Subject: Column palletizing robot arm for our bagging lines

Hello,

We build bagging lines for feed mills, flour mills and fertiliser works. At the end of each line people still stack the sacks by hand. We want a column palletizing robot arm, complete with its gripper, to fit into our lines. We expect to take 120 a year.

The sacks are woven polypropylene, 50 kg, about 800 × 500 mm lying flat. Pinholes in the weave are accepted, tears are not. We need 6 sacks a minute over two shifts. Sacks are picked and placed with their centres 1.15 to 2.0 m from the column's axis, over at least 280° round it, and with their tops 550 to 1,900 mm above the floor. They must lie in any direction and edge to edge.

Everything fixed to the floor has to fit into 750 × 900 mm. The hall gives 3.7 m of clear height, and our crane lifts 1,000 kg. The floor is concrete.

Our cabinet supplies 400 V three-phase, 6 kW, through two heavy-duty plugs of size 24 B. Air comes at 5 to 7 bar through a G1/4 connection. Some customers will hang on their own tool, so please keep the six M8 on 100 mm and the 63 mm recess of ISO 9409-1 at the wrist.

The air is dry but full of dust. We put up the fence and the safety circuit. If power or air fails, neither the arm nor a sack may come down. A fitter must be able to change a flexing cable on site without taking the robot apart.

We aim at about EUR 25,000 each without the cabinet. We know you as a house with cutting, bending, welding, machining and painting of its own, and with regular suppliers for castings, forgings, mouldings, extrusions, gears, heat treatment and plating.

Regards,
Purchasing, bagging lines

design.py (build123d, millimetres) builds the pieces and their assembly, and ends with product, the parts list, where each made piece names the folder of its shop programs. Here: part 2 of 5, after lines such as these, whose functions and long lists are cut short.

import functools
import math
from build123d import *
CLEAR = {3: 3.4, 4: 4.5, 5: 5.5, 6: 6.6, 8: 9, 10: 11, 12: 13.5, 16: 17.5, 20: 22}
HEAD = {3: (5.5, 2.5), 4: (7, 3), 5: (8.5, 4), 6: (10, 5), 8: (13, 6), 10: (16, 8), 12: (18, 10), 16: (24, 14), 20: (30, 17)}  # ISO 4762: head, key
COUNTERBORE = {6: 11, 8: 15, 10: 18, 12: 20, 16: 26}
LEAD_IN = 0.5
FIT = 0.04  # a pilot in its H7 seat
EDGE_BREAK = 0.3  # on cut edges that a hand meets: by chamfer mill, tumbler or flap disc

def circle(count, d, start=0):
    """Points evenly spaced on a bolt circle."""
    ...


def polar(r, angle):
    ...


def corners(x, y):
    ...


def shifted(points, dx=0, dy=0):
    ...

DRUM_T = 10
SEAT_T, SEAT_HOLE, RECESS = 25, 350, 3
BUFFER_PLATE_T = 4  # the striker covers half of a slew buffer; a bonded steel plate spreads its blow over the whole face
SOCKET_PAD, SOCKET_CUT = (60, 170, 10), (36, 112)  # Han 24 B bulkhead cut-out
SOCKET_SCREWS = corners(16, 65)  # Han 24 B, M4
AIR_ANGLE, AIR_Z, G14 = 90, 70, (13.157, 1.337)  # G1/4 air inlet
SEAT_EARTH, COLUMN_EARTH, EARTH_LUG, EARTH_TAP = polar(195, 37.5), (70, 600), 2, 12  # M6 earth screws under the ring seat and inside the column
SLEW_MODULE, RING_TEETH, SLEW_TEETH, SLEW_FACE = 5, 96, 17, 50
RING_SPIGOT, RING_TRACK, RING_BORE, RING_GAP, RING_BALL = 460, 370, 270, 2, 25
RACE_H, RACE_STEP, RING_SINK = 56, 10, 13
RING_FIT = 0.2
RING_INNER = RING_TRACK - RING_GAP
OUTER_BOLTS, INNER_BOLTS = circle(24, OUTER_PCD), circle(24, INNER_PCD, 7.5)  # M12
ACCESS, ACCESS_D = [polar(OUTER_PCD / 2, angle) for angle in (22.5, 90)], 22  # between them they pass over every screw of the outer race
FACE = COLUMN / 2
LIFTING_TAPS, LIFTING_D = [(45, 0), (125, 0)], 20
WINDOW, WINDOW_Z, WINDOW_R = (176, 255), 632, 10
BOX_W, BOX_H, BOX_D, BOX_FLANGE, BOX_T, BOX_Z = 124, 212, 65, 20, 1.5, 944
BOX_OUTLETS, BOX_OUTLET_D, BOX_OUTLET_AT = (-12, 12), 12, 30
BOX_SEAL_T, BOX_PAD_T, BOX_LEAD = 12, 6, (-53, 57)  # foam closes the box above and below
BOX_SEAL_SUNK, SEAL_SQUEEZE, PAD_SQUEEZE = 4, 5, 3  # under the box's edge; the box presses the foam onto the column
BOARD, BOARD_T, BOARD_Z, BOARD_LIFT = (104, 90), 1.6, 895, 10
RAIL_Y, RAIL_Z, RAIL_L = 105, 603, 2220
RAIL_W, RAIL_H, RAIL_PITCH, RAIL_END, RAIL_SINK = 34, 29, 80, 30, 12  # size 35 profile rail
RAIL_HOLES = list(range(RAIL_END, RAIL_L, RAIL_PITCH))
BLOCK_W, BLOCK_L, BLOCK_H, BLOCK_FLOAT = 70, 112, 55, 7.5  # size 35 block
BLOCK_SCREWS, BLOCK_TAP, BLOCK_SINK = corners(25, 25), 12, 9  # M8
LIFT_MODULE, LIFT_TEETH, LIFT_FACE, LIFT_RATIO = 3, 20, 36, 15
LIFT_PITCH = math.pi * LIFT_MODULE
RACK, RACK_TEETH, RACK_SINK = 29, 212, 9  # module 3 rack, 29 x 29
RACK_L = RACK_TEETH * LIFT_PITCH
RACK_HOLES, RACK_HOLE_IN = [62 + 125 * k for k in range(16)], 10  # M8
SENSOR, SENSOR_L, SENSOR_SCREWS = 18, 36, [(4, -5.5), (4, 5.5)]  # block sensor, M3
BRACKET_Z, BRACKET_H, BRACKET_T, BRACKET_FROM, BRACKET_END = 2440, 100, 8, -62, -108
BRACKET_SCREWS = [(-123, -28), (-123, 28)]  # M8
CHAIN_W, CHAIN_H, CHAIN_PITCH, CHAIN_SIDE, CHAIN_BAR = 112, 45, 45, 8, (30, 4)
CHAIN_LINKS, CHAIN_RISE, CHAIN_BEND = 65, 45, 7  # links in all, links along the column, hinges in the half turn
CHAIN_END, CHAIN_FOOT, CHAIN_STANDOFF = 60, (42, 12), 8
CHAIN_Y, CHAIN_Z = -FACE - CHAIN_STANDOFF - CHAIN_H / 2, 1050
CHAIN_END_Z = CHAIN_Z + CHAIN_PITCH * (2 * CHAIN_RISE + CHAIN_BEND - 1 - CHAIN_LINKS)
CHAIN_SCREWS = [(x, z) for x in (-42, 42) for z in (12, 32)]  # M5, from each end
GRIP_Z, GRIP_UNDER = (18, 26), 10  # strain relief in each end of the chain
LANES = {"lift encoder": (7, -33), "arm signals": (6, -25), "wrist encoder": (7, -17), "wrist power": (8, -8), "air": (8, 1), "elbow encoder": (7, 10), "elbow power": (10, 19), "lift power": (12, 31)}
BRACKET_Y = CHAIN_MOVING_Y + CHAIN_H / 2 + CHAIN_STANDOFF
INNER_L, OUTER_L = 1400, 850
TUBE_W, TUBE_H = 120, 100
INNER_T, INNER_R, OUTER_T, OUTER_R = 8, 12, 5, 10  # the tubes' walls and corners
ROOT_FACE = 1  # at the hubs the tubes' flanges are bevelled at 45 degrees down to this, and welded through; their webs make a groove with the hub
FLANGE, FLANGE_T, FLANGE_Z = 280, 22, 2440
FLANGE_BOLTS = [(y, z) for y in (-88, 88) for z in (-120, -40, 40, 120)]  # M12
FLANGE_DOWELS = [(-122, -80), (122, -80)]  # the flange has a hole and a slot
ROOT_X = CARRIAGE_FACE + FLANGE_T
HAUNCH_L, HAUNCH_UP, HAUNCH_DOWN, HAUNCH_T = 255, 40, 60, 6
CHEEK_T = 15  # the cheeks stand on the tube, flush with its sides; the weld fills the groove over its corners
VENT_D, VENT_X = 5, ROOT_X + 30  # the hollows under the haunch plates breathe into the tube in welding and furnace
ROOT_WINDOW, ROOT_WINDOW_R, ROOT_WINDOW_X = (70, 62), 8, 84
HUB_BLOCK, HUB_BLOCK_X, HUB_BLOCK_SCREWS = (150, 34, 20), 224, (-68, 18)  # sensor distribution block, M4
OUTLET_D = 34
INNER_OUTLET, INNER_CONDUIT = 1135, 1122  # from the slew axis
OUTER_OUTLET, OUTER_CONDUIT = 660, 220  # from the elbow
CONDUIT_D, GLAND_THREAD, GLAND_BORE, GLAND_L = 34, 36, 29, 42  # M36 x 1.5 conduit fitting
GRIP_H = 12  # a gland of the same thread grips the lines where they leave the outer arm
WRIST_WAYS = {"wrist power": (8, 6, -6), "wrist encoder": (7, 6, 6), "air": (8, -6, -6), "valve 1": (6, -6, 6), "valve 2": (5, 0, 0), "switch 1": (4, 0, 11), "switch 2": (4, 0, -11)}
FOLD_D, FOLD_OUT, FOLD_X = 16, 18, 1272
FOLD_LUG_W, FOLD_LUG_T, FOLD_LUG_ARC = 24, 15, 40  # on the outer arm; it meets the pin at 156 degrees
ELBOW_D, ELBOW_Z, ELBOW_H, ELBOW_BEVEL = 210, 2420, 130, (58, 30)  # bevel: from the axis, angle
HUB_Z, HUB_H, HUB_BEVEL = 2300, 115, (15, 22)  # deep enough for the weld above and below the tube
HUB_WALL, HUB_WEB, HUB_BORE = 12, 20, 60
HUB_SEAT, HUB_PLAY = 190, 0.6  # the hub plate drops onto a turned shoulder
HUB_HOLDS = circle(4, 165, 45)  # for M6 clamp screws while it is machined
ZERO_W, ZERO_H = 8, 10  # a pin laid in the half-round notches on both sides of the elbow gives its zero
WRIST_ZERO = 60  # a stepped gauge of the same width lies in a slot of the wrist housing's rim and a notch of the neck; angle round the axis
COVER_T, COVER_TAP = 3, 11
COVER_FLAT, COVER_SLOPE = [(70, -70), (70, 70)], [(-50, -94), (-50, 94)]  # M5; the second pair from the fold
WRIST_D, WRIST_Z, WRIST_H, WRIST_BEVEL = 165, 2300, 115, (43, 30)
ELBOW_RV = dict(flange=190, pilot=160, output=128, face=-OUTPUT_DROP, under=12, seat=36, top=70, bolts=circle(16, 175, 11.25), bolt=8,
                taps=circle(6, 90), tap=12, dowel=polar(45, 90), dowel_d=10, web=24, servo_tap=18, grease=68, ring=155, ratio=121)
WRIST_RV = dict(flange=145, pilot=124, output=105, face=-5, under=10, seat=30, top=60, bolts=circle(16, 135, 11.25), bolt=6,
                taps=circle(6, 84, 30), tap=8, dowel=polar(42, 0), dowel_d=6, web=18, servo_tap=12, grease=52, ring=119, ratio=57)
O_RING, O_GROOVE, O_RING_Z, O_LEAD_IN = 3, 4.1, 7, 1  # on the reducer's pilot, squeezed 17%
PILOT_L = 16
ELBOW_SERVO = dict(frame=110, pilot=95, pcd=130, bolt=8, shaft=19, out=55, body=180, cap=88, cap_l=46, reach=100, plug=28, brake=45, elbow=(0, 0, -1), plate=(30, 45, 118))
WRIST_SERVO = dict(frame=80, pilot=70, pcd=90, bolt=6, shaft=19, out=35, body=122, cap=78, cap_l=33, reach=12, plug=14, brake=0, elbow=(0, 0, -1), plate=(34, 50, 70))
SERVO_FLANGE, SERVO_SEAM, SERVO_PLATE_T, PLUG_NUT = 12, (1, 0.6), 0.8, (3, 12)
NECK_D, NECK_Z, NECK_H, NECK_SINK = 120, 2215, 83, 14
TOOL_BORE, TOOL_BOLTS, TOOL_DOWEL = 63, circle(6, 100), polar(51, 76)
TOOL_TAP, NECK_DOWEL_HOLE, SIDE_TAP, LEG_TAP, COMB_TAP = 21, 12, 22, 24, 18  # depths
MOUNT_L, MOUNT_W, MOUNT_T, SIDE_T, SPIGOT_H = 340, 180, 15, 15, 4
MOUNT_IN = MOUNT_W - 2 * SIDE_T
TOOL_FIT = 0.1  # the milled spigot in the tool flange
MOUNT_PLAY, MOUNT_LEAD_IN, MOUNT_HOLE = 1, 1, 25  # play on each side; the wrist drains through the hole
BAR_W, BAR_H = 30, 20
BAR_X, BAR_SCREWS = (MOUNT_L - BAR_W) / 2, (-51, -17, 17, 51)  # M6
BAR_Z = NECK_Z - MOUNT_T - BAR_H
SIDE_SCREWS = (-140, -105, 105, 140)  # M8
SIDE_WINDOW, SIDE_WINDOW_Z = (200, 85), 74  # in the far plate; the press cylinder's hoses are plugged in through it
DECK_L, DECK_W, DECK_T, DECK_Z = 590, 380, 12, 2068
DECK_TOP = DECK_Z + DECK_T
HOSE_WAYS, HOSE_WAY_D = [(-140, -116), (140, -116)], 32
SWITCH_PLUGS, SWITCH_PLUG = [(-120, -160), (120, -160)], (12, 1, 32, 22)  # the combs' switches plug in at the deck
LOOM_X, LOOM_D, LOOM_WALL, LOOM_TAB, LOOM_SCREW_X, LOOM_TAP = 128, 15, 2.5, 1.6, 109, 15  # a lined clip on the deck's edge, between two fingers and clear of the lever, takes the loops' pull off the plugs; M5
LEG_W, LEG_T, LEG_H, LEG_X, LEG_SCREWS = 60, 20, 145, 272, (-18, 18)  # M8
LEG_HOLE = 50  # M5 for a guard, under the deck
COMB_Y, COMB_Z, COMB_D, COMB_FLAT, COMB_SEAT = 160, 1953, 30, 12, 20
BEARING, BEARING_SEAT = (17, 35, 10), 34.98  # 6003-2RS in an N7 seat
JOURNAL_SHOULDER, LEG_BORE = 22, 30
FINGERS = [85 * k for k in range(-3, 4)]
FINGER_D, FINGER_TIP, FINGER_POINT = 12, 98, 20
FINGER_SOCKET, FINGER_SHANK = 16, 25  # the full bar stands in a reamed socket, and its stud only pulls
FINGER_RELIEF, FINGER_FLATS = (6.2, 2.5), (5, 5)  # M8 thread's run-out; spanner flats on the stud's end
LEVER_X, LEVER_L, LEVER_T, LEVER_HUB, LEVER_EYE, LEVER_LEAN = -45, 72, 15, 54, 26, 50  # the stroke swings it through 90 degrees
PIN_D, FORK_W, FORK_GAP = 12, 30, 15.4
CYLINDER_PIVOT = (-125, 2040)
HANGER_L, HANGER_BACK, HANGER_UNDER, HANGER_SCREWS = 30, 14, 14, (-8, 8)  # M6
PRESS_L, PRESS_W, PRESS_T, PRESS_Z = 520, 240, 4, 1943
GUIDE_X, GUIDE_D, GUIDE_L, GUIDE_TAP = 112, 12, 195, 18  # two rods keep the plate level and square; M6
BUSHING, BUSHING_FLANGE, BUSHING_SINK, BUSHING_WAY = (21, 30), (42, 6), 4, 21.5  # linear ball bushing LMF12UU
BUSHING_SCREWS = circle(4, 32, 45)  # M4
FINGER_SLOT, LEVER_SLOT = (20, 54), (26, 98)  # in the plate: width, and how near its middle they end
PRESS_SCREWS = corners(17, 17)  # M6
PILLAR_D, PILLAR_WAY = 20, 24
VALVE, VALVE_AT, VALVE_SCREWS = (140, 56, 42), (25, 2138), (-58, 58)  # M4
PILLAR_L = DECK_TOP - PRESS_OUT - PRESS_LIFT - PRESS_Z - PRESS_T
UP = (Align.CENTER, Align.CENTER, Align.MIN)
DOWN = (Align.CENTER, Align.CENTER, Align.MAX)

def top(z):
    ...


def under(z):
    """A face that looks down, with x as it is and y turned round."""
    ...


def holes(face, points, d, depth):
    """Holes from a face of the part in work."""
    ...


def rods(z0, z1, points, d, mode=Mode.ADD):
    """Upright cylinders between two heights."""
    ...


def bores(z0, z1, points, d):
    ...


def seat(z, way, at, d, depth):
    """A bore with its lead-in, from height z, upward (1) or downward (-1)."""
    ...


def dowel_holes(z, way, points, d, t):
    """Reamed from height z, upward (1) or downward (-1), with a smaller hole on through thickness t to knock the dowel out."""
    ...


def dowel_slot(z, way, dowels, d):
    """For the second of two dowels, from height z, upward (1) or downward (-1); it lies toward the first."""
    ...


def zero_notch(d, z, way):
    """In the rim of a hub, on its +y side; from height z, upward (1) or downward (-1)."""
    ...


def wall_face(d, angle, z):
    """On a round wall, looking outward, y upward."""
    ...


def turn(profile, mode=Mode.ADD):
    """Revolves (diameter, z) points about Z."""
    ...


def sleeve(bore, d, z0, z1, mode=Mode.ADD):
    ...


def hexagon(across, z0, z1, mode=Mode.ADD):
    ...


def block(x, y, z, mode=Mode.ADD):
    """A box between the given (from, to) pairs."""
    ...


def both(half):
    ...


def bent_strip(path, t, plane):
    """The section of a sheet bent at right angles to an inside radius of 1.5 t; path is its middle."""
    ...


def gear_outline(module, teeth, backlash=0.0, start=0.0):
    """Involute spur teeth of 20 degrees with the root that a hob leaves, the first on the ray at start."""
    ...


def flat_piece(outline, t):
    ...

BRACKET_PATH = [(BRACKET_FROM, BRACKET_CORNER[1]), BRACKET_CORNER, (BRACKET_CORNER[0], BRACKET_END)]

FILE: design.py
def make_chain_bracket():
    with BuildPart() as piece:
        extrude(bent_strip(BRACKET_PATH, BRACKET_T, top(-BRACKET_H / 2)), BRACKET_H, (0, 0, 1))
        ends = [piece.faces().sort_by(Axis.X)[0], piece.faces().sort_by(Axis.Y)[-1]]
        chamfer({edge for face in [*piece.faces().filter_by(Plane.XY), *ends] for edge in face.edges()}, EDGE_BREAK)
        holes(Plane.YZ.offset(ROOT_X + BRACKET_T), BRACKET_SCREWS, CLEAR[8], BRACKET_T)
        holes(Plane.XZ.offset(-BRACKET_Y), shifted(CHAIN_SCREWS, 0, CHAIN_END_Z - BRACKET_Z), 5, BRACKET_T)
    return piece.part


# ---------------------------------------------------------------- made: arms
def make_arm_flange():
    with BuildPart() as piece:
        with BuildSketch():
            RectangleRounded(FLANGE, FLANGE, 12)
        extrude(amount=FLANGE_T)
        bores(0, FLANGE_T, FLANGE_BOLTS, CLEAR[12])
        dowel_holes(0, 1, FLANGE_DOWELS, 10, FLANGE_T)
        dowel_slot(0, 1, FLANGE_DOWELS, 10)
        bores(0, FLANGE_T, shifted(BRACKET_SCREWS, 0, BRACKET_Z - FLANGE_Z), 8)
    return piece.part


def cheek(rise):
    return flat_piece([(0, 0), (HAUNCH_L, 0), (HAUNCH_L, HAUNCH_T), (0, rise)], CHEEK_T)


def make_upper_cheek():
    return cheek(HAUNCH_UP)


def make_lower_cheek():
    return cheek(HAUNCH_DOWN)


def haunch_slope(rise):
    return math.atan2(rise - HAUNCH_T, HAUNCH_L)


def haunch_length(rise):
    return round(HAUNCH_L / math.cos(haunch_slope(rise))) - 2


def haunch_plate(rise):
    with BuildPart() as piece:
        block((0, haunch_length(rise)), both(TUBE_W / 2 - CHEEK_T), (0, HAUNCH_T))
    return piece.part


def make_upper_haunch():
    return haunch_plate(HAUNCH_UP)


def make_lower_haunch():
    return haunch_plate(HAUNCH_DOWN)


def arm_tube(x0, x1, t, r, hubs, outlet, conduit):
    """hubs: (x, diameter) of what is welded into its ends; outlet: (x, diameter) of the hole in its top."""
    h, bevel = TUBE_H / 2, t - ROOT_FACE
    with BuildPart() as piece:
        with BuildSketch(Plane.YZ.offset(x0)):
            RectangleRounded(TUBE_W, TUBE_H, r)
            RectangleRounded(TUBE_W - 2 * t, TUBE_H - 2 * t, r - t, mode=Mode.SUBTRACT)
        extrude(amount=x1 - x0)
        holes(top(h), [(outlet[0], 0)], outlet[1], t)
        holes(under(-h), [(conduit, 0)], GLAND_THREAD, t)
        for x, d in hubs:
            bores(-h, h, [(x, 0)], d)
            with Locations(top(h), under(-h)), Locations((x, 0)):
                Cone(d / 2, d / 2 + bevel, bevel, align=DOWN, mode=Mode.SUBTRACT)
    return piece.part


def cope(d, t):
    """How far from a hub's axis a tube of wall t is sawn, before its end is milled to the hub."""
    return math.ceil(math.sqrt(d * d - (TUBE_W - 2 * t) ** 2) / 2)


INNER_TUBE = dict(x0=ROOT_X, x1=INNER_L - cope(ELBOW_D, INNER_T), t=INNER_T, r=INNER_R, hubs=[(INNER_L, ELBOW_D)], outlet=(INNER_OUTLET, OUTLET_D), conduit=INNER_CONDUIT)
OUTER_TUBE = dict(x0=cope(ELBOW_D, OUTER_T), x1=OUTER_L - cope(WRIST_D, OUTER_T), t=OUTER_T, r=OUTER_R, hubs=[(0, ELBOW_D), (OUTER_L, WRIST_D)], outlet=(OUTER_OUTLET, GLAND_THREAD), conduit=OUTER_CONDUIT)


TUBE_SIDE = Plane((ROOT_X, -TUBE_W / 2, 0), (1, 0, 0), (0, -1, 0))
HUB_BLOCK_TAPS = [(HUB_BLOCK_X + x, 0) for x in HUB_BLOCK_SCREWS]


def make_inner_tube():
    with BuildPart() as piece:
        add(arm_tube(**INNER_TUBE))
        with BuildSketch(TUBE_SIDE), Locations((ROOT_WINDOW_X, 0)):
            RectangleRounded(*ROOT_WINDOW, ROOT_WINDOW_R)
        extrude(amount=-INNER_T, mode=Mode.SUBTRACT)
        holes(TUBE_SIDE, HUB_BLOCK_TAPS, 4, INNER_T)
        bores(*both(TUBE_H), [(FOLD_X, 0)], FOLD_D)
        bores(*both(TUBE_H), [(VENT_X, 0)], VENT_D)
    return piece.part


def make_fold_stop():
    """It passes through both walls of the inner tube, and is welded in each."""
    with BuildPart() as piece:
        rods(-TUBE_H - FOLD_OUT, 0, [(0, 0)], FOLD_D)
    return piece.part


def make_fold_lug():
    """About the elbow's axis, on the pin's circle."""
    with BuildPart() as piece:
        with BuildSketch(Plane.XZ.rotated((0, 0, -FOLD_LUG_ARC / 2))), Locations((INNER_L - FOLD_X, FOLD_LUG_T / 2)):
            Rectangle(FOLD_LUG_W, FOLD_LUG_T)
        revolve(axis=Axis.Z, revolution_arc=FOLD_LUG_ARC)
    return piece.part


def make_outer_tube():
    return arm_tube(**OUTER_TUBE)


def servo_bolts(servo):
    return circle(4, servo["pcd"], 45)


def grease_ports(rv):
    """M6, one to fill and one to vent; the old grease leaves by a third in the middle of the output"""
    return [(0, y) for y in both(rv["grease"])]


def housing_inside(height, rv, servo):
    """Mouth, reducer seat, grease room and motor seat, as (diameter, z) from the mouth up."""
    c, mouth, room, roof = LEAD_IN, rv["flange"] + 2, rv["pilot"] - 4, height - rv["web"]
    return [(mouth + 2 * c, 0), (mouth, c), (mouth, rv["seat"]), (rv["pilot"] + 2 * O_LEAD_IN, rv["seat"]), (rv["pilot"], rv["seat"] + O_LEAD_IN), (rv["pilot"], rv["seat"] + PILOT_L),
            (room, rv["seat"] + PILOT_L), (room, roof), (servo["pilot"], roof), (servo["pilot"], height - c), (servo["pilot"] + 2 * c, height)]


def housing(d, height, bevel, rv, servo):
    with BuildPart() as piece:
        turn(housing_inside(height, rv, servo) + [(d - 2, height), (d, height - 1), (d, 1), (d - 2, 0)])
        split(bisect_by=Plane((bevel[0], 0, height)).rotated((0, bevel[1], 0)), keep=Keep.BOTTOM)
        bores(rv["seat"], rv["seat"] + 2.5 * rv["bolt"] + 2, rv["bolts"], rv["bolt"])
        bores(height - rv["servo_tap"], height, servo_bolts(servo), servo["bolt"])
        bores(height - rv["web"], height, grease_ports(rv), 6)
    return piece.part


def make_elbow_housing():
    with BuildPart() as piece:
        add(housing(ELBOW_D, ELBOW_H, ELBOW_BEVEL, ELBOW_RV, ELBOW_SERVO))
        zero_notch(ELBOW_D, 0, 1)
    return piece.part


def make_wrist_housing():
    with BuildPart() as piece:
        add(housing(WRIST_D, WRIST_H, WRIST_BEVEL, WRIST_RV, WRIST_SERVO))
        with BuildSketch(), Locations(polar(WRIST_D / 2, WRIST_ZERO)):
            Rectangle(WRIST_D - NECK_D, ZERO_W, WRIST_ZERO)
        extrude(amount=ZERO_H, mode=Mode.SUBTRACT)
    return piece.part


HUB_SLOPE = Plane((HUB_BEVEL[0], 0, 0)).rotated((0, HUB_BEVEL[1], 0))


def make_hub_plate():
    rv = ELBOW_RV
    with BuildPart() as piece:
        sleeve(HUB_BORE, HUB_SEAT - HUB_PLAY, 0, HUB_WEB)
        seat(HUB_WEB, -1, (0, 0), rv["output"], RECESS)
        bores(0, HUB_WEB, rv["taps"], CLEAR[rv["tap"]])
        bores(0, HUB_WEB, HUB_HOLDS, CLEAR[6])
        dowel_slot(HUB_WEB, -1, [(0, 0), rv["dowel"]], rv["dowel_d"])  # the recess centres the hub, and the dowel only clocks it
    return piece.part


def make_elbow_hub():
    room = ELBOW_D - 2 * HUB_WALL
    with BuildPart() as piece:
        turn([(room, 0), (ELBOW_D, 0), (ELBOW_D, HUB_H - 1), (ELBOW_D - 2, HUB_H), (room, HUB_H)])
        split(bisect_by=HUB_SLOPE, keep=Keep.TOP)
        seat(HUB_H, -1, (0, 0), HUB_SEAT, HUB_WEB)
        zero_notch(ELBOW_D, HUB_H, -1)
        with Locations((0, ELBOW_D / 2, HUB_H - ZERO_H)):
            Sphere(ZERO_W / 2, mode=Mode.SUBTRACT)
        bores(0, COVER_TAP, COVER_FLAT, 5)
        holes(HUB_SLOPE.offset(COVER_TAP), COVER_SLOPE, 5, COVER_TAP)
    return piece.part


def cover_leaves():
    """The cover's level and sloping leaves in the flat, each from its end of the bend, and the bend's half width."""
    fold, angle = HUB_BEVEL[0], math.radians(HUB_BEVEL[1])
    back = COVER_T * math.tan(angle / 2)
    half = math.sqrt((ELBOW_D / 2) ** 2 - fold**2)
    leaves = []
    for tip in (ELBOW_D / 2 - fold - back, back - (ELBOW_D / 2 + fold) / math.cos(angle) + 2):
        with BuildSketch() as leaf:
            with BuildLine():
                if tip > 0:
                    ThreePointArc((0, -half), (tip, 0), (0, half))
                else:
                    knee = polar(ELBOW_D / 2, 135)
                    knee = ((knee[0] - fold) / math.cos(angle) + back + 1, knee[1])
                    waist = (back - fold / math.cos(angle), ELBOW_D / 2)
                    ThreePointArc((0, half), waist, knee)
                    ThreePointArc(knee, (tip, 0), (knee[0], -knee[1]))
                    ThreePointArc((knee[0], -knee[1]), (waist[0], -waist[1]), (0, -half))
                Line((0, -half), (0, half))
            make_face()
        leaves.append(leaf.sketch)
    return *leaves, back, half


def make_hub_cover():
    level, sloping, back, half = cover_leaves()
    root = HUB_BEVEL[0] + back
    with BuildPart() as piece:
        extrude(Pos(root, 0) * level, COVER_T, (0, 0, -1))
        extrude(HUB_SLOPE * Pos(-back, 0) * sloping, COVER_T, -HUB_SLOPE.z_dir)
        with BuildSketch(Plane.YZ.offset(root)), Locations((0, -COVER_T / 2)):
            Rectangle(2 * half, COVER_T)
        revolve(axis=Axis((root, 0, COVER_T), (0, 1, 0)), revolution_arc=HUB_BEVEL[1])
        holes(top(0), COVER_FLAT, CLEAR[5], COVER_T)
        holes(HUB_SLOPE, COVER_SLOPE, CLEAR[5], COVER_T)
    return piece.part


# ---------------------------------------------------------------- made: gripper
def make_neck():
    rv = WRIST_RV
    with BuildPart() as piece:
        turn([(0, 0), (NECK_D - 2, 0), (NECK_D, 1), (NECK_D, NECK_H - 1), (NECK_D - 2, NECK_H), (0, NECK_H)])
        seat(0, 1, (0, 0), TOOL_BORE, NECK_H)
        seat(NECK_H, -1, (0, 0), rv["output"], RECESS)
        bores(0, NECK_H, rv["taps"], CLEAR[8])
        bores(0, NECK_SINK, rv["taps"], COUNTERBORE[8])
        bores(0, TOOL_TAP, TOOL_BOLTS, 8)
        bores(0, NECK_DOWEL_HOLE, [TOOL_DOWEL], 6)
        dowel_slot(NECK_H - RECESS, -1, [(0, 0), rv["dowel"]], rv["dowel_d"])  # the recess centres the neck, and the dowel only clocks it
        bores(NECK_H - ZERO_H, NECK_H, [polar(NECK_D / 2, WRIST_ZERO)], ZERO_W)
    return piece.part


MOUNT_DOWELS = [(x, 0) for x in both(BAR_X)]
MOUNT_SCREWS = [(x, y) for x in both(BAR_X) for y in BAR_SCREWS]


def make_mount_plate():
    spigot = TOOL_BORE - TOOL_FIT
    with BuildPart() as piece:
        Box(MOUNT_L, MOUNT_IN - 2 * MOUNT_PLAY, MOUNT_T, align=DOWN)
        chamfer(piece.faces().sort_by(Axis.Z)[0].edges().filter_by(Axis.X), MOUNT_LEAD_IN)
        turn([(0, 0), (spigot, 0), (spigot, SPIGOT_H - LEAD_IN), (spigot - 2 * LEAD_IN, SPIGOT_H), (0, SPIGOT_H)])
        bores(-MOUNT_T, 0, TOOL_BOLTS, CLEAR[8])
        dowel_holes(0, -1, [TOOL_DOWEL], 6, MOUNT_T)
        bores(-MOUNT_T, 0, MOUNT_SCREWS, CLEAR[6])
        bores(-MOUNT_T, SPIGOT_H, [(0, 0)], MOUNT_HOLE)
        seat(-MOUNT_T, 1, MOUNT_DOWELS[0], 6, MOUNT_T)
        dowel_slot(-MOUNT_T, 1, MOUNT_DOWELS, 6)
    return piece.part


BAR_END_SCREWS, BAR_END_TAP = (-7.5, 7.5), 15  # M6


def make_cross_bar():
    with BuildPart() as piece:
        Box(BAR_W, MOUNT_IN, BAR_H, align=UP)
        bores(0, BAR_H, [(0, y) for y in BAR_SCREWS], 6)
        dowel_holes(BAR_H, -1, [(0, 0)], 6, BAR_H)
        for side in (-1, 1):
            holes(Plane((0, side * MOUNT_IN / 2, BAR_H / 2), (1, 0, 0), (0, side, 0)), [(x, 0) for x in BAR_END_SCREWS], 6, BAR_END_TAP)
    return piece.part


SIDE_H = NECK_Z - DECK_TOP
SIDE_BOLTS = [(x + dx, BAR_Z + BAR_H / 2 - DECK_TOP) for x in both(BAR_X) for dx in BAR_END_SCREWS]
VALVE_TAPS = [(VALVE_AT[0] + x, VALVE_AT[1] - DECK_TOP) for x in VALVE_SCREWS]


def side_plate():
    """It stands on its edge at y = 0."""
    with BuildPart() as piece:
        block(both(MOUNT_L / 2), (0, SIDE_H), (0, SIDE_T))
        bores(0, SIDE_T, SIDE_BOLTS, CLEAR[6])
        holes(Plane.XZ, [(x, SIDE_T / 2) for x in SIDE_SCREWS], 8, SIDE_TAP)
    return piece.part


def make_side_plate():
    with BuildPart() as piece:
        add(side_plate())
        bores(0, SIDE_T, VALVE_TAPS, 4)
    return piece.part


def make_far_side_plate():
    with BuildPart() as piece:
        add(side_plate())
        with BuildSketch(), Locations((0, SIDE_WINDOW_Z)):
            RectangleRounded(*SIDE_WINDOW, WINDOW_R)
        extrude(amount=SIDE_T, mode=Mode.SUBTRACT)
    return piece.part


SIDE_FEET = [(x, y) for x in SIDE_SCREWS for y in both((MOUNT_W - SIDE_T) / 2)]
LEG_FEET = [(x, y + dy) for x, y in corners(LEG_X + LEG_T / 2, COMB_Y) for dy in LEG_SCREWS]
HANGER_FEET = [(side * LEVER_X, side * CYLINDER_PIVOT[0] + dy) for side in (1, -1) for dy in HANGER_SCREWS]
GUIDES = [(x, 0) for x in both(GUIDE_X)]
BUSHING_FEET = [p for at in GUIDES for p in shifted(BUSHING_SCREWS, *at)]
DECK_EDGE = wall_face(DECK_W, -90, DECK_T / 2)


def make_deck():
    with BuildPart() as piece:
        with BuildSketch():
            RectangleRounded(DECK_L, DECK_W, 3)
            with Locations(*HOSE_WAYS):
                Circle(HOSE_WAY_D / 2, mode=Mode.SUBTRACT)
            Circle(PILLAR_WAY / 2, mode=Mode.SUBTRACT)
            with Locations(*GUIDES):
                Circle(BUSHING_WAY / 2, mode=Mode.SUBTRACT)
        extrude(amount=DECK_T)
        bores(0, DECK_T, SIDE_FEET + LEG_FEET, CLEAR[8])
        bores(0, DECK_T, HANGER_FEET + PRESS_SCREWS, CLEAR[6])
        bores(0, DECK_T, BUSHING_FEET, 4)
        bores(0, DECK_T, SWITCH_PLUGS, SWITCH_PLUG[0])
        holes(DECK_EDGE, [(LOOM_SCREW_X, 0)], 5, LOOM_TAP)
    return piece.part

def make_bearing_post():
    """The shaft's axis is z; the bearing sits in the outer face, at z = LEG_T."""
    head = DECK_Z - COMB_Z
    with BuildPart() as piece:
        block(both(LEG_W / 2), (head - LEG_H, head), (0, LEG_T))
        bores(0, LEG_T, [(0, 0)], LEG_BORE)
        seat(LEG_T, -1, (0, 0), BEARING_SEAT, BEARING[2] + 1)
        bores(0, LEG_T, [(0, head - LEG_HOLE)], 5)
        holes(Plane((0, head, LEG_T / 2), (1, 0, 0), (0, 1, 0)), [(x, 0) for x in LEG_SCREWS], 8, LEG_TAP)
    return piece.part


BEARING_X = LEG_X + LEG_T - BEARING[2] - 1
COMB_END = BEARING_X + BEARING[2] - 0.5
COMB_BODY = LEG_X - 2
COMB_KEY_L, KEY_W, KEY_H, KEY_SUNK, KEY_PROUD = 20, 8, 7, 4, 3.3  # DIN 6885; the key looks away from the other comb


def make_comb_shaft():
    """Along z; the fingers point to -x."""
    c, journal = LEAD_IN, BEARING[0] + 0.01
    end = [(COMB_D, COMB_BODY - c), (COMB_D - 2 * c, COMB_BODY), (JOURNAL_SHOULDER, COMB_BODY), (JOURNAL_SHOULDER, BEARING_X), (journal, BEARING_X), (journal, COMB_END - c), (journal - 2 * c, COMB_END), (0, COMB_END)]
    with BuildPart() as piece:
        turn([(d, -z) for d, z in end[::-1]] + end)
        for side in (-1, 1):
            holes(Plane((0, 0, side * COMB_END), z_dir=(0, 0, side)), [(0, 0)], 6, COMB_TAP)
            for z in FINGERS:
                block((side * COMB_FLAT, side * COMB_D), both(COMB_D), (z - COMB_SEAT / 2, z + COMB_SEAT / 2), Mode.SUBTRACT)
        holes(Plane.YZ.offset(COMB_FLAT), [(0, z) for z in FINGERS], CLEAR[8], 2 * COMB_FLAT)
        holes(Plane.YZ.offset(FINGER_SOCKET - COMB_FLAT), [(0, z) for z in FINGERS], FINGER_D, FINGER_SOCKET)
        with BuildSketch(Plane((0, -COMB_D / 2, LEVER_X), (0, 0, 1), (0, -1, 0))):
            SlotOverall(COMB_KEY_L, KEY_W)
        extrude(amount=-KEY_SUNK, mode=Mode.SUBTRACT)
    return piece.part


FINGER_SEAT = FINGER_SOCKET - COMB_FLAT
FINGER_L, FINGER_THREAD = FINGER_TIP + FINGER_SEAT, FINGER_SHANK - FINGER_FLATS[1]
FINGER_ROOT = [(6, FINGER_SHANK), (6, FINGER_THREAD), (8, FINGER_THREAD - 1), (8, 0), (FINGER_D - FIT - 2 * LEAD_IN, 0), (FINGER_D - FIT, -LEAD_IN), (FINGER_D - FIT, -FINGER_SOCKET - 1), (FINGER_D, -FINGER_SOCKET - 2)]


def make_finger():
    """The shoulder lies at z = 0, on the socket's floor; the point is below."""
    (neck, relief), across = FINGER_RELIEF, FINGER_FLATS[0]
    with BuildPart() as piece:
        turn([(0, FINGER_SHANK), *FINGER_ROOT, (FINGER_D, FINGER_POINT - FINGER_L), (2, -FINGER_L), (0, -FINGER_L)])
        sleeve(neck, 8, 0, relief, Mode.SUBTRACT)
        for side in (-1, 1):
            block(both(FINGER_D), (side * across / 2, side * FINGER_D), (FINGER_THREAD, FINGER_SHANK), Mode.SUBTRACT)
    return piece.part


def make_lever():
    """The keyway lies on +x; the arm leans back from +y."""
    eye = polar(LEVER_L, 90 + LEVER_LEAN)
    with BuildPart() as piece:
        with BuildSketch():
            Circle(LEVER_HUB / 2)
            with Locations(eye):
                Circle(LEVER_EYE / 2)
            spread = math.degrees(math.acos((LEVER_HUB - LEVER_EYE) / 2 / LEVER_L))
            sides = [90 + LEVER_LEAN - spread, 90 + LEVER_LEAN + spread]
            Polygon(polar(LEVER_HUB / 2, sides[0]), *shifted([polar(LEVER_EYE / 2, a) for a in sides], *eye), polar(LEVER_HUB / 2, sides[1]), align=None)
        extrude(amount=LEVER_T)
        seat(LEVER_T, -1, (0, 0), COMB_D + FIT, LEVER_T)
        bores(0, LEVER_T, [eye], PIN_D)
        block((0, COMB_D / 2 + KEY_PROUD), both(KEY_W / 2), (0, LEVER_T), Mode.SUBTRACT)
        holes(Plane.YZ.offset(LEVER_HUB / 2), [(0, LEVER_T / 2)], 6, LEVER_HUB / 2)
    return piece.part


def make_hanger():
    """A fork about the pin on x; its back lies against the deck."""
    back = DECK_Z - CYLINDER_PIVOT[1]
    with BuildPart() as piece:
        block(both(FORK_W / 2), both(HANGER_L / 2), (-HANGER_UNDER, back))
        block(both(FORK_GAP / 2), both(HANGER_L), (-HANGER_UNDER, back - HANGER_BACK), Mode.SUBTRACT)
        holes(Plane.YZ.offset(FORK_W / 2), [(0, 0)], PIN_D, FORK_W)
        bores(back - HANGER_BACK, back, [(0, y) for y in HANGER_SCREWS], 6)
    return piece.part


def make_press_plate():
    """The fingers and the levers swing through its slots."""
    slots = [(side * x, side, FINGER_SLOT) for side in (1, -1) for x in FINGERS[1:-1]] + [(side * LEVER_X, side, LEVER_SLOT) for side in (1, -1)]
    with BuildPart() as piece:
        with BuildSketch() as outline:
            Rectangle(PRESS_L, PRESS_W)
            with Locations(*corners(PRESS_L / 2, PRESS_W / 2)):
                Rectangle(PRESS_L - 2 * FINGERS[-1] + FINGER_SLOT[0], PRESS_W - 2 * FINGER_SLOT[1], mode=Mode.SUBTRACT)
            for x, side, (width, end) in slots:
                with Locations((x, side * PRESS_W / 2)):
                    Rectangle(width, PRESS_W - 2 * end, mode=Mode.SUBTRACT)
            fillet(outline.vertices(), 5)
        extrude(amount=PRESS_T)
        bores(0, PRESS_T, [(0, 0)], CLEAR[8])
        bores(0, PRESS_T, GUIDES, CLEAR[6])
    return piece.part


PILLAR_STUD, PILLAR_RELIEF, PILLAR_TAP, PILLAR_FLATS = 11, (6.2, 2), 22, (17, 14)  # M8 at both ends; spanner flats at the foot


def make_pillar():
    (neck, relief), end, (across, high) = PILLAR_RELIEF, PILLAR_L + PILLAR_STUD, PILLAR_FLATS
    with BuildPart() as piece:
        turn([(0, 0), (PILLAR_D - 1, 0), (PILLAR_D, 0.5), (PILLAR_D, PILLAR_L), (neck, PILLAR_L), (neck, PILLAR_L + relief), (8, PILLAR_L + relief), (8, end - 1), (6, end), (0, end)])
        bores(0, PILLAR_TAP, [(0, 0)], 8)
        for side in (-1, 1):
            block(both(PILLAR_D), (side * across / 2, side * PILLAR_D), (0, high), Mode.SUBTRACT)
    return piece.part


GUIDE_LEAD_IN = 1


def make_guide_rod():
    c = GUIDE_LEAD_IN
    with BuildPart() as piece:
        turn([(0, 0), (GUIDE_D - 2 * LEAD_IN, 0), (GUIDE_D, LEAD_IN), (GUIDE_D, GUIDE_L - c), (GUIDE_D - 2 * c, GUIDE_L), (0, GUIDE_L)])
        bores(0, GUIDE_TAP, [(0, 0)], 6)
    return piece.part


SHAFT_WASHER = (21, 2)


def make_shaft_washer():
    with BuildPart() as piece:
        sleeve(CLEAR[6], SHAFT_WASHER[0], 0, SHAFT_WASHER[1])
    return piece.part


# ---------------------------------------------------------------- bought: fasteners and small parts
@functools.cache
def make_screw(d, length):
    """ISO 4762."""
    head, key = HEAD[d]
    tip = min(0.12 * d, 0.6)
    with BuildPart() as piece:
        turn([(0, -length), (d - 2 * tip, -length), (d, tip - length), (d, 0), (head, 0), (head, 0.9 * d), (head - 0.2 * d, d), (0, d)])
        hexagon(key, 0.45 * d, d, Mode.SUBTRACT)
    return piece.part


@functools.cache
def make_button_screw(d, length):
    """ISO 7380."""
    head, high = {4: 7.6, 5: 9.5, 6: 10.5, 8: 14}[d], 0.55 * d
    with BuildPart() as piece:
        turn([(0, -length), (d - 1, -length), (d, 0.5 - length), (d, 0), (head, 0), (head, 0.15 * high), (0.9 * head, 0.4 * high), (0.55 * head, high), (0, high)])
        hexagon(0.6 * d, 0.35 * high, high, Mode.SUBTRACT)
    return piece.part


def make_bolt(d, length):
    """ISO 4017, M12."""
    with BuildPart() as piece:
        hexagon(HEAD[d][0], 0, 7.5)
        turn([(0, -length), (d - 1.2, -length), (d, 0.6 - length), (d, 0), (0, 0)])
    return piece.part


def make_set_screw(d, length):
    with BuildPart() as piece:
        turn([(0, -length), (d - 1.2, -length), (d, 0.6 - length), (d, 0), (0, 0)])
        hexagon(d / 2, -0.65 * d, 0, Mode.SUBTRACT)
    return piece.part


@functools.cache
def make_dowel(d, length):
    with BuildPart() as piece:
        turn([(0, 0), (0.8 * d, 0), (d, 0.1 * d), (d, length - 0.1 * d), (0.8 * d, length), (0, length)])
    return piece.part


def make_lock_nut():
    with BuildPart() as piece:
        hexagon(13, 0, 6.8)
        turn([(0, 6.8), (12.2, 6.8), (10.4, 9.2), (0, 9.2)])
        bores(0, 9.2, [(0, 0)], 8)
    return piece.part


def make_ring(bore, d, high):
    """A washer, or one ring of a bearing."""
    with BuildPart() as piece:
        sleeve(bore, d, 0, high)
    return piece.part


def make_key(length, width, high):
    """DIN 6885 A: along x, its back on z = 0."""
    with BuildPart() as piece:
        with BuildSketch():
            SlotOverall(length, width)
        extrude(amount=high)
    return piece.part


def make_guide_bushing():
    """Its flange lies on z = 0; sleeve, balls and seals in one"""
    (d, length), (flange, t) = BUSHING, BUSHING_FLANGE
    with BuildPart() as piece:
        turn([(0, t - length), (d - 2 * LEAD_IN, t - length), (d, t - length + LEAD_IN), (d, 0), (flange, 0), (flange, t), (0, t)])
        bores(t - length, t, [(0, 0)], GUIDE_D + FIT)
        bores(0, t, BUSHING_SCREWS, CLEAR[4])
        bores(t - BUSHING_SINK, t, BUSHING_SCREWS, 8)
    return piece.part


def make_buffer(d, high, stud, length):
    with BuildPart() as piece:
        turn([(0, -length), (stud, -length), (stud, 0), (d, 0), (d, high - 3), (d - 6, high), (0, high)])
    return piece.part


def make_buffer_plate(d, high):
    with BuildPart() as piece:
        rods(high, high + BUFFER_PLATE_T, [(0, 0)], d)
    return piece.part


def make_coupler(thread, pitch, above, below):
    """A bulkhead coupler on z = 0, drawn in one with the keyed plugs on both its ends"""
    with BuildPart() as piece:
        hexagon(thread + 4, 0, 5)
        turn([(0, -below), (thread - 5, -below), (thread - 3, 3 - below), (thread - 3, -DECK_T), (thread, 1.5 - DECK_T), (thread, above - 3), (thread - 4, above), (0, above)])
    return piece.part


def box_foam(t, squeeze, ways):
    """It fills the box's section, from y = 0 down. Its two halves are drawn shut round the cables, in one"""
    with BuildPart() as piece:
        block(both(BOX_W / 2 - BOX_T), (-t, 0), (-squeeze, BOX_D - BOX_T))
        fillet(piece.faces().sort_by(Axis.Z)[-1].edges().filter_by(Axis.Y), 1.5 * BOX_T)
        for x, z, d in ways:
            holes(Plane.XZ.offset(t), [(x, z)], d, t)
    return piece.part


def make_box_seal():
    return box_foam(BOX_SEAL_T, SEAL_SQUEEZE, [(x, -CHAIN_Y - FACE, d) for d, x in LANES.values()] + [(*BOX_LEAD, 4)])


def make_box_pad():
    return box_foam(BOX_PAD_T, PAD_SQUEEZE, [(x, BOX_OUTLET_AT, 4) for x in BOX_OUTLETS])


def make_grommet(d, wall):
    with BuildPart() as piece:
        lip = 2 + d / 20
        turn([(d - 2 * lip + 1, 2), (d + 2 * lip, 2), (d + 2 * lip, 0), (d, 0), (d, -wall), (d + lip, -wall), (d, -wall - 2), (d - 2 * lip + 1, -wall - 2)])
    return piece.part


def make_access_plug():
    with BuildPart() as piece:
        turn([(0, -10), (ACCESS_D - 1, -10), (ACCESS_D + 0.6, -8), (ACCESS_D + 0.6, 0), (ACCESS_D + 6, 0), (ACCESS_D + 5, 2), (0, 2)])
    return piece.part


CAP_PLUG_L = 12


def make_cap_plug():
    with BuildPart() as piece:
        turn([(0, -CAP_PLUG_L), (LIFTING_D - 2, -CAP_PLUG_L), (LIFTING_D, 1 - CAP_PLUG_L), (LIFTING_D, 0), (LIFTING_D + 6, 0), (LIFTING_D + 5, 3), (0, 3)])
        hexagon(8, -4, 3, Mode.SUBTRACT)
    return piece.part


EARTH_BARREL = (20, 0, 3.5)


def make_earth_lug():
    """A crimped ring on its toothed washer; the wire leaves along x."""
    with BuildPart() as piece:
        rods(0, EARTH_LUG, [(0, 0)], 12)
        block((0, 12), both(3), (0, EARTH_LUG))
        with Locations(Plane(EARTH_BARREL, z_dir=(1, 0, 0))):
            Cylinder(3.2, 11, align=DOWN)
        bores(0, EARTH_LUG, [(0, 0)], 6.4)
    return piece.part


def make_edge_guard(opening, r, wall):
    with BuildPart() as piece:
        for grow, z0, z1, mode in ((0, -wall, 0, Mode.ADD), (3, 0, 2, Mode.ADD), (1.5, -wall - 2, -wall, Mode.ADD), (-2, -wall - 2, 2, Mode.SUBTRACT)):
            with BuildSketch(top(z0)):
                RectangleRounded(opening[0] + 2 * grow, opening[1] + 2 * grow, r + grow)
            extrude(amount=z1 - z0, mode=mode)
    return piece.part


def make_conduit_fitting():
    with BuildPart() as piece:
        hexagon(46, 0, 9)
        turn([(0, -8), (GLAND_THREAD, -8), (GLAND_THREAD, 9), (44, 9), (44, GLAND_L - 6), (39, GLAND_L), (0, GLAND_L)])
        bores(-8, GLAND_L, [(0, 0)], GLAND_BORE)
    return piece.part


def make_arm_gland():
    """Body, nut and slit insert, drawn shut round the lines, in one"""
    with BuildPart() as piece:
        hexagon(41, 0, 4)
        hexagon(41, 5, GRIP_H - 1)
        rods(-8, GRIP_H, [(0, 0)], GLAND_THREAD)
        for d, x, y in WRIST_WAYS.values():
            bores(-8, GRIP_H, [(-x, y)], d)
    return piece.part


LOOM_OUT = LOOM_D / 2 + LOOM_WALL


def make_loom_clip():
    """DIN 3016: band and lining in one, drawn shut; its tab lies on z = 0, and the lines run along y."""
    with BuildPart() as piece:
        with BuildSketch(Plane.XZ):
            with Locations((LOOM_X, 0)):
                Rectangle(LOOM_X - LOOM_SCREW_X + 6, LOOM_TAB, align=(Align.MAX, Align.MIN))
            with Locations((LOOM_X, LOOM_OUT)):
                Circle(LOOM_OUT)
                Circle(LOOM_D / 2, mode=Mode.SUBTRACT)
        extrude(amount=DECK_T / 2, both=True)
        bores(0, LOOM_TAB, [(LOOM_SCREW_X, 0)], CLEAR[5])
    return piece.part


SOCKET_GRIP = (-45, -38)
# Each cable's place in its socket's clamp, and its diameter
POWER_WAYS = {"slew": (0, -40, 11), "lift": (0, 40, 12), "elbow": (0, 14, 10), "wrist": (0, -14, 8), "base earth": (0, -27, 4.5), "column earth": (0, 27, 4.5)}
SIGNAL_WAYS = {"slew": (0, -40, 7), "lift": (0, 40, 7), "elbow": (0, 14, 7), "wrist": (0, -14, 7), "board": (0, 0, 7)}


def make_socket(across, along, d, ways):
    """With the frame behind its insert that clamps the cables; the clamp is drawn shut, in one with it"""
    with BuildPart() as piece:
        with BuildSketch():
            RectangleRounded(43, 140, 5)
        extrude(amount=4)
        with BuildSketch(top(4)):
            RectangleRounded(43, 118, 5)
            RectangleRounded(35, 110, 2, mode=Mode.SUBTRACT)
        extrude(amount=25)
        block(both(17), both(52), (-SOCKET_PAD[2], 20))
        with Locations((0, 0, 20)), GridLocations(30 / across, 84 / along, across, along):
            Cylinder(d / 2, 12, align=DOWN, mode=Mode.SUBTRACT)
        bores(0, 4, SOCKET_SCREWS, CLEAR[4])
        block(both(12), both(52), (SOCKET_GRIP[0], -SOCKET_PAD[2]))
        block(both(12), both(49), (SOCKET_GRIP[1], -SOCKET_PAD[2]), Mode.SUBTRACT)
        for x, y, cable_d in ways.values():
            bores(*SOCKET_GRIP, [(x, y)], cable_d)
    return piece.part


AIR_INLET_L = 16


def make_air_inlet():
    with BuildPart() as piece:
        hexagon(19, 0, 8)
        turn([(0, -AIR_INLET_L), (11, -AIR_INLET_L), (11, -DRUM_T), (G14[0], -DRUM_T), (G14[0], 8), (12, 8), (12, 18), (9, 20), (12, 22), (9, 30), (0, 30)])
        bores(-AIR_INLET_L, 30, [(0, 0)], 6)
    return piece.part


def make_sensor():
    """Its lead leaves at x = 0; it senses through one side of its far end, and is turned over on the slew's holder."""
    with BuildPart() as piece:
        block((0, SENSOR_L), both(SENSOR / 2), (0, SENSOR))
        fillet(piece.edges().filter_by(Axis.X), 1.5)
        bores(0, SENSOR, SENSOR_SCREWS, CLEAR[3])
    return piece.part


def make_spacer():
    with BuildPart() as piece:
        hexagon(5.5, 0, BOARD_LIFT)
        rods(-6, 0, [(0, 0)], 3)
        bores(BOARD_LIFT - 7, BOARD_LIFT, [(0, 0)], 3)
    return piece.part


HUB_BLOCK_PORTS = [(-50 + 16 * k, 0) for k in (0, 1, 2, 3, 5, 6, 7)]


def make_distribution_block():
    length, width, high = HUB_BLOCK
    with BuildPart() as piece:
        with BuildSketch():
            RectangleRounded(length, width, 9)
        extrude(amount=high)
        chamfer(piece.faces().sort_by(Axis.Z)[-1].edges(), 2)
        rods(high, high + 3, HUB_BLOCK_PORTS, 10)
        bores(0, high, [(x, 0) for x in HUB_BLOCK_SCREWS], CLEAR[4])
    return piece.part


# ---------------------------------------------------------------- bought: slewing ring, guides, rack and chain
BALL_Z = (RACE_H + RACE_STEP) / 2
OUTER_SEAL, INNER_SEAL, SEAL_T, SEAL_IN = (RING_INNER - 2, RING_TRACK + 8), (RING_TRACK - 8, RING_TRACK + RING_GAP + 1.6), 3, 2  # lips as they stand free


def raceway(z):
    with Locations((0, 0, z)):
        Torus(RING_TRACK / 2, RING_BALL / 2 + 0.05, mode=Mode.SUBTRACT)


def make_outer_race():
    with BuildPart() as piece:
        turn([(0, 0), (RING_SPIGOT - RING_FIT - 1, 0), (RING_SPIGOT - RING_FIT, LEAD_IN), (RING_SPIGOT - RING_FIT, RACE_STEP), (0, RACE_STEP)])
        extrude(top(RACE_STEP) * gear_outline(SLEW_MODULE, RING_TEETH, 0.2, 180 / RING_TEETH), RACE_H - RACE_STEP, (0, 0, 1))
        bores(0, RACE_H, [(0, 0)], RING_TRACK + RING_GAP)
        raceway(BALL_Z)
        sleeve(*OUTER_SEAL, RACE_H - SEAL_IN - SEAL_T, RACE_H - SEAL_IN, Mode.SUBTRACT)
        bores(0, RACE_H, OUTER_BOLTS, CLEAR[12])
        bores(RACE_H - RING_SINK, RACE_H, OUTER_BOLTS, COUNTERBORE[12])
    return piece.part


def make_inner_race():
    with BuildPart() as piece:
        turn([(RING_BORE, 0), (RING_INNER - RING_FIT, 0), (RING_INNER - RING_FIT, RACE_H - LEAD_IN), (RING_INNER - RING_FIT - 1, RACE_H), (RING_BORE, RACE_H)])
        raceway(BALL_Z - RACE_STEP)
        sleeve(*INNER_SEAL, SEAL_IN, SEAL_IN + SEAL_T, Mode.SUBTRACT)
        bores(0, RACE_H, INNER_BOLTS, CLEAR[12])
        with Locations(Plane((0, -RING_BORE / 2 - 2, BALL_Z - RACE_STEP), z_dir=(0, 1, 0))):  # grease nipple, behind the hand opening
            Cylinder(4, 16, align=UP)
    return piece.part


def make_ring_balls():
    """Balls and cage in one"""
    with BuildPart() as piece:
        sleeve(RING_TRACK - 1, RING_TRACK + 1, -4, 4)
        with Locations(*circle(36, RING_TRACK, 5)):
            Sphere(RING_BALL / 2)
    return piece.part


def rail_section(grow=0.0):
    w, h = RAIL_W / 2 + grow, RAIL_H + grow
    half = [(w, -grow), (w, 8), (w - 5, 12), (w - 5, 17), (w, 21), (w, h - 3), (w - 3, h)]
    with BuildSketch(Plane.YZ) as section:
        Polygon(*half, *[(-y, z) for y, z in half[::-1]], align=None)
    return section.sketch


def make_rail():
    with BuildPart() as piece:
        extrude(rail_section(), RAIL_L, (1, 0, 0))
        bores(0, RAIL_H, [(x, 0) for x in RAIL_HOLES], CLEAR[8])
        bores(RAIL_H - RAIL_SINK, RAIL_H, [(x, 0) for x in RAIL_HOLES], 14)
    return piece.part


def make_guide_block():
    with BuildPart() as piece:
        block(both(40), both(BLOCK_W / 2), (BLOCK_FLOAT, BLOCK_H))
        block(both(BLOCK_L / 2), both(BLOCK_W / 2 - 1), (BLOCK_FLOAT, BLOCK_H - 3))
        extrude(rail_section(0.05), BLOCK_L, both=True, mode=Mode.SUBTRACT)
        bores(BLOCK_H - BLOCK_TAP, BLOCK_H, BLOCK_SCREWS, 8)
    return piece.part


def make_rack():
    """Along x, its back at y = 0, a gap at each end."""
    m, lean = LIFT_MODULE, math.tan(math.radians(20))
    root, quarter = RACK - 2.25 * m, LIFT_PITCH / 4 + 0.03
    gap, tip = quarter - 1.25 * m * lean, quarter + m * lean
    teeth = [(k * LIFT_PITCH + x, y) for k in range(RACK_TEETH) for x, y in ((gap, root), (tip, RACK), (LIFT_PITCH - tip, RACK), (LIFT_PITCH - gap, root))]
    with BuildPart() as piece:
        add(flat_piece([(0, root), (0, 0), (RACK_L, 0), (RACK_L, root), *teeth[::-1]], RACK))
        bores(0, RACK, [(x, RACK_HOLE_IN) for x in RACK_HOLES], CLEAR[8])
        bores(RACK - RACK_SINK, RACK, [(x, RACK_HOLE_IN) for x in RACK_HOLES], 14)
    return piece.part


CHAIN_LAP, CHAIN_PIN, CHAIN_PLAY = 17, 10, 0.05


def chain_lap(z, reach, outer):
    """Half a cheek's thickness round a hinge: the outer half has the eye, the inner the pin."""
    half = CHAIN_SIDE / 2 - CHAIN_PLAY
    with BuildSketch(Plane.YZ.offset(CHAIN_W / 2 - (half if outer else CHAIN_SIDE))) as lap:
        with Locations((0, z)):
            Circle(CHAIN_LAP)
        with Locations((0, z + reach / 2)):
            Rectangle(20, abs(reach))
    extrude(lap.sketch, half)
    with Locations(Plane.YZ.offset(CHAIN_W / 2 - CHAIN_SIDE / 2)), Locations((0, z)):
        Cylinder(CHAIN_PIN / 2 + CHAIN_PLAY * outer, CHAIN_SIDE, mode=Mode.SUBTRACT if outer else Mode.ADD)


def make_chain_link():
    """Along z from its pins; its cheeks let it bend toward -y only."""
    h, p, (bar, t) = CHAIN_H / 2, CHAIN_PITCH, CHAIN_BAR
    with BuildPart() as piece:
        with BuildSketch(Plane.YZ.offset(CHAIN_W / 2 - CHAIN_SIDE)):
            Polygon((h, 1), (h, p - 1), (0, p - 1), (-h, p - 7), (-h, 7), (0, 1), align=None)
            with Locations((0, 0), (0, p)):
                Circle(CHAIN_LAP + 0.3, mode=Mode.SUBTRACT)
        extrude(amount=CHAIN_SIDE)
        chain_lap(0, p / 2, False)
        chain_lap(p, -p / 2, True)
        mirror(about=Plane.YZ)
        with Locations(*[(0, y, p / 2) for y in both(h - t / 2 - 1.5)]):
            Box(CHAIN_W - 2 * CHAIN_SIDE, t, bar)
    return piece.part


def make_chain_end(outer):
    """A pivoting end bracket; its foot lies toward +y. The two halves of its cable clamp are drawn shut, in one with it"""
    sole, (length, t) = CHAIN_H / 2 + CHAIN_STANDOFF, CHAIN_FOOT
    with BuildPart() as piece:
        block((CHAIN_W / 2 - CHAIN_SIDE, CHAIN_W / 2), both(CHAIN_H / 2), (0, CHAIN_END - 25))
        chain_lap(CHAIN_END, -30, outer)
        mirror(about=Plane.YZ)
        block(both(CHAIN_W / 2), (sole - t, sole), (0, length))
        holes(Plane.XZ.offset(t - sole), CHAIN_SCREWS, CLEAR[5], t)
        block(both(CHAIN_W / 2), (-GRIP_UNDER, sole), GRIP_Z)
        for d, x in LANES.values():
            bores(*GRIP_Z, [(x, 0)], d)
    return piece.part


def chain_heading(k, lift=0):
    """How far link k has come round the bend, with the carriage lifted so much."""
    return 180 * min(max((k + 1 - CHAIN_RISE - lift / 2 / CHAIN_PITCH) / CHAIN_BEND, 0), 1)


def chain_places():
    """Each link on its rear hinge, and the last hinge."""
    places = [Pos(0, CHAIN_Y, CHAIN_Z + CHAIN_END)]
    for k in range(1, CHAIN_LINKS + 1):
        places.append(Pos((places[-1] * Pos(0, 0, CHAIN_PITCH)).position) * Rot(chain_heading(k), 0, 0))
    return places


# ---------------------------------------------------------------- bought: servos; the flange's face is z = 0, the plugs look to -x
SERVO_BEARING_W, SERVO_KEY = 12, (6, 2.5)


def servo_sizes(s):
    """Journal, bearing, stator and rotor diameters, and where the stator's room ends."""
    return s["shaft"] + 3, 2 * s["shaft"] + 6, round(0.86 * s["frame"]), round(0.5 * s["frame"]), s["body"] - s["brake"] - 22


def servo_plugs(s):
    """Power and encoder plug: where each turns, its diameter, and where its cable leaves."""
    aside, out = 0.55 * s["plug"] * (s["elbow"][1] == 0), []
    for reach, y, z, d in ((s["reach"], -aside, s["body"] - 55, s["plug"]), (0.65 * s["reach"], aside, s["body"] + s["cap_l"] / 2, 0.8 * s["plug"])):
        knee = Vector(-s["frame"] / 2 - reach, y, z)
        out.append((knee, d, knee + Vector(s["elbow"]) * 1.5 * s["plug"]))
    return out


def make_servo_case(s):
    frame, body, end = s["frame"], s["body"], s["body"] + s["cap_l"]
    journal, bearing, stator, _, room = servo_sizes(s)
    scallop = HEAD[s["bolt"]][0] + 4
    with BuildPart() as piece:
        with BuildSketch() as outline:
            Rectangle(frame, frame)
            chamfer(outline.vertices(), 0.06 * frame)
        extrude(amount=body)
        seam = outline.sketch - offset(outline.sketch, -SERVO_SEAM[1], kind=Kind.INTERSECTION, mode=Mode.PRIVATE)
        for z in (SERVO_FLANGE + 10, room):  # where the end shields meet the stator's frame
            extrude(top(z) * seam, SERVO_SEAM[0], mode=Mode.SUBTRACT)
        with BuildSketch(top(body)) as cap:
            Rectangle(s["cap"], s["cap"])
            chamfer(cap.vertices(), 0.22 * s["cap"])
        extrude(amount=s["cap_l"])
        chamfer(piece.faces().sort_by(Axis.Z)[-1].edges(), 3)
        with BuildSketch(top(SERVO_FLANGE)), Locations(*circle(4, s["pcd"] + scallop * math.sqrt(2), 45)):
            RectangleRounded(2 * scallop, 2 * scallop, scallop / 2)
        extrude(amount=end, mode=Mode.SUBTRACT)
        turn([(0, -3), (s["pilot"] - FIT - 1, -3), (s["pilot"] - FIT, -2.5), (s["pilot"] - FIT, 0), (0, 0)])
        for (knee, d, outlet), wall in zip(servo_plugs(s), (frame / 2, s["cap"] / 2)):
            block((-wall - min(0.5 * d, s["reach"] / 2), 6 - wall), (knee.Y - 0.55 * d, knee.Y + 0.55 * d), (knee.Z - 0.65 * d, knee.Z + 0.65 * d))
            with Locations(Plane(knee, z_dir=(1, 0, 0))):
                Cylinder(0.46 * d, -knee.X - wall, align=UP)
            with Locations(Plane(knee - Vector(s["elbow"]) * (d / 2), z_dir=s["elbow"])):
                Cylinder(d / 2, 1.5 * s["plug"] + d / 2, align=UP)
            if s["reach"] > 2 * PLUG_NUT[1]:  # a round plug's coupling nut and gland nut
                with Locations(Plane((-wall - d / 2 - 2, knee.Y, knee.Z), z_dir=(1, 0, 0)), Plane(outlet, z_dir=s["elbow"])):
                    Cylinder((d + PLUG_NUT[0]) / 2, PLUG_NUT[1], align=DOWN)
        wide, high, middle = s["plate"]
        block(both(wide / 2), (-frame / 2 - SERVO_PLATE_T, -frame / 2), (middle - high / 2, middle + high / 2))
        if s["brake"]:  # the brake's terminal box
            block((-frame / 2 - 16, 1 - frame / 2), both(14), (body - 32, body - 6))
        inside = [(journal + 1, -3), (journal + 1, 4), (bearing, 4), (bearing, 20), (stator, 20), (stator, room), (bearing, room), (bearing, room + 16), (journal + 1, room + 16), (journal + 1, room + 19)]
        inside += [(stator - 8, room + 19), (stator - 8, body - 5), (journal + 1, body - 5)] * bool(s["brake"])
        turn([(0, -3), *inside, (journal + 1, body), (s["cap"] - 12, body), (s["cap"] - 12, end - 4), (0, end - 4)], Mode.SUBTRACT)
        bores(0, SERVO_FLANGE, servo_bolts(s), CLEAR[s["bolt"]])
    return piece.part


def make_servo_stator(s):
    _, _, stator, rotor, room = servo_sizes(s)
    with BuildPart() as piece:
        with BuildSketch(top(34)):
            Circle(stator / 2)
            Circle(rotor / 2 + 0.6, mode=Mode.SUBTRACT)
            with PolarLocations(rotor / 2, 12):
                Rectangle(0.55 * (stator - rotor), 0.06 * stator, mode=Mode.SUBTRACT)
        extrude(amount=room - 48)
        for z in (23, room - 14):  # end windings
            sleeve(rotor + 5, stator - 8, z, z + 11)
    return piece.part


def make_servo_rotor(s):
    journal, _, _, rotor, room = servo_sizes(s)
    shaft, end = s["shaft"] - 0.01, s["body"]
    with BuildPart() as piece:
        turn([(0, -s["out"]), (shaft - 2, -s["out"]), (shaft, 1 - s["out"]), (shaft, -3), (journal, -3), (journal, 16), (journal + 5, 16), (journal + 5, 34), (rotor, 34), (rotor, room - 14),
              (journal + 5, room - 14), (journal + 5, room + 4), (journal, room + 4), (journal, end - 1), (9, end - 1), (9, end + 14), (0, end + 14)])
        block((-s["shaft"] / 2 - SERVO_KEY[1], 0), both(SERVO_KEY[0] / 2), (3 - s["out"], -10))
    return piece.part


def make_ball_bearing(bore, d, width):
    """A sealed bearing inside a bought unit, in one piece."""
    a, b = bore + 0.3 * (d - bore), bore + 0.7 * (d - bore)
    with BuildPart() as piece:
        turn([(bore + 0.04, 0), (a, 0), (a, 1), (b, 1), (b, 0), (d, 0), (d, width), (b, width), (b, width - 1), (a, width - 1), (a, width), (bore + 0.04, width)])
    return piece.part


def make_servo_bearing(s):
    return make_ball_bearing(*servo_sizes(s)[:2], SERVO_BEARING_W)


def make_servo_brake(s):
    journal, _, stator, _, room = servo_sizes(s)
    with BuildPart() as piece:
        z, d = room + 19, stator - 8
        turn([(journal + 0.4, z), (d, z), (d, z + 24), (d - 16, z + 24), (d - 16, z + 31), (d, z + 31), (d, z + 37), (journal + 0.4, z + 37)])
    return piece.part


def make_servo_encoder(s):
    """Its body, and its round board above."""
    with BuildPart() as piece:
        z = s["body"]
        turn([(9.2, z), (48, z), (48, z + 16), (20, z + 16), (20, z + 19), (54, z + 19), (54, z + 21), (0, z + 21), (0, z + 15), (9.2, z + 15)])
    return piece.part


COUPLING_SCREW, COUPLING_HUB, COUPLING_Z = (6, 8), 40, -19


def coupling(s, z):
    """The keyed bore that takes a servo's shaft, whose flange lies at z, and the thread of the set screw over the key."""
    bores(z - s["out"] - 1, z, [(0, 0)], s["shaft"])
    block((-s["shaft"] / 2 - SERVO_KEY[1] - 0.3, 0), both(SERVO_KEY[0] / 2), (z - s["out"] - 1, z), Mode.SUBTRACT)
    holes(Plane((-COUPLING_HUB, 0, z + COUPLING_Z), z_dir=(-1, 0, 0)), [(0, 0)], COUPLING_SCREW[0], COUPLING_HUB)


# ---------------------------------------------------------------- bought: planetary gearboxes; the output face is z = 0
GEARBOX_BEARING, GEARBOX_BEARING_Z, GEAR_ROOM = (40, 80, 20), (-36, 0), 96  # taper rollers 30208


def gear_stages(length):
    """Where each of the two stages begins, and its height."""
    high = min((length - 86) / 2, 36)
    return (length - 62 - 2 * high, length - 62 - high), high
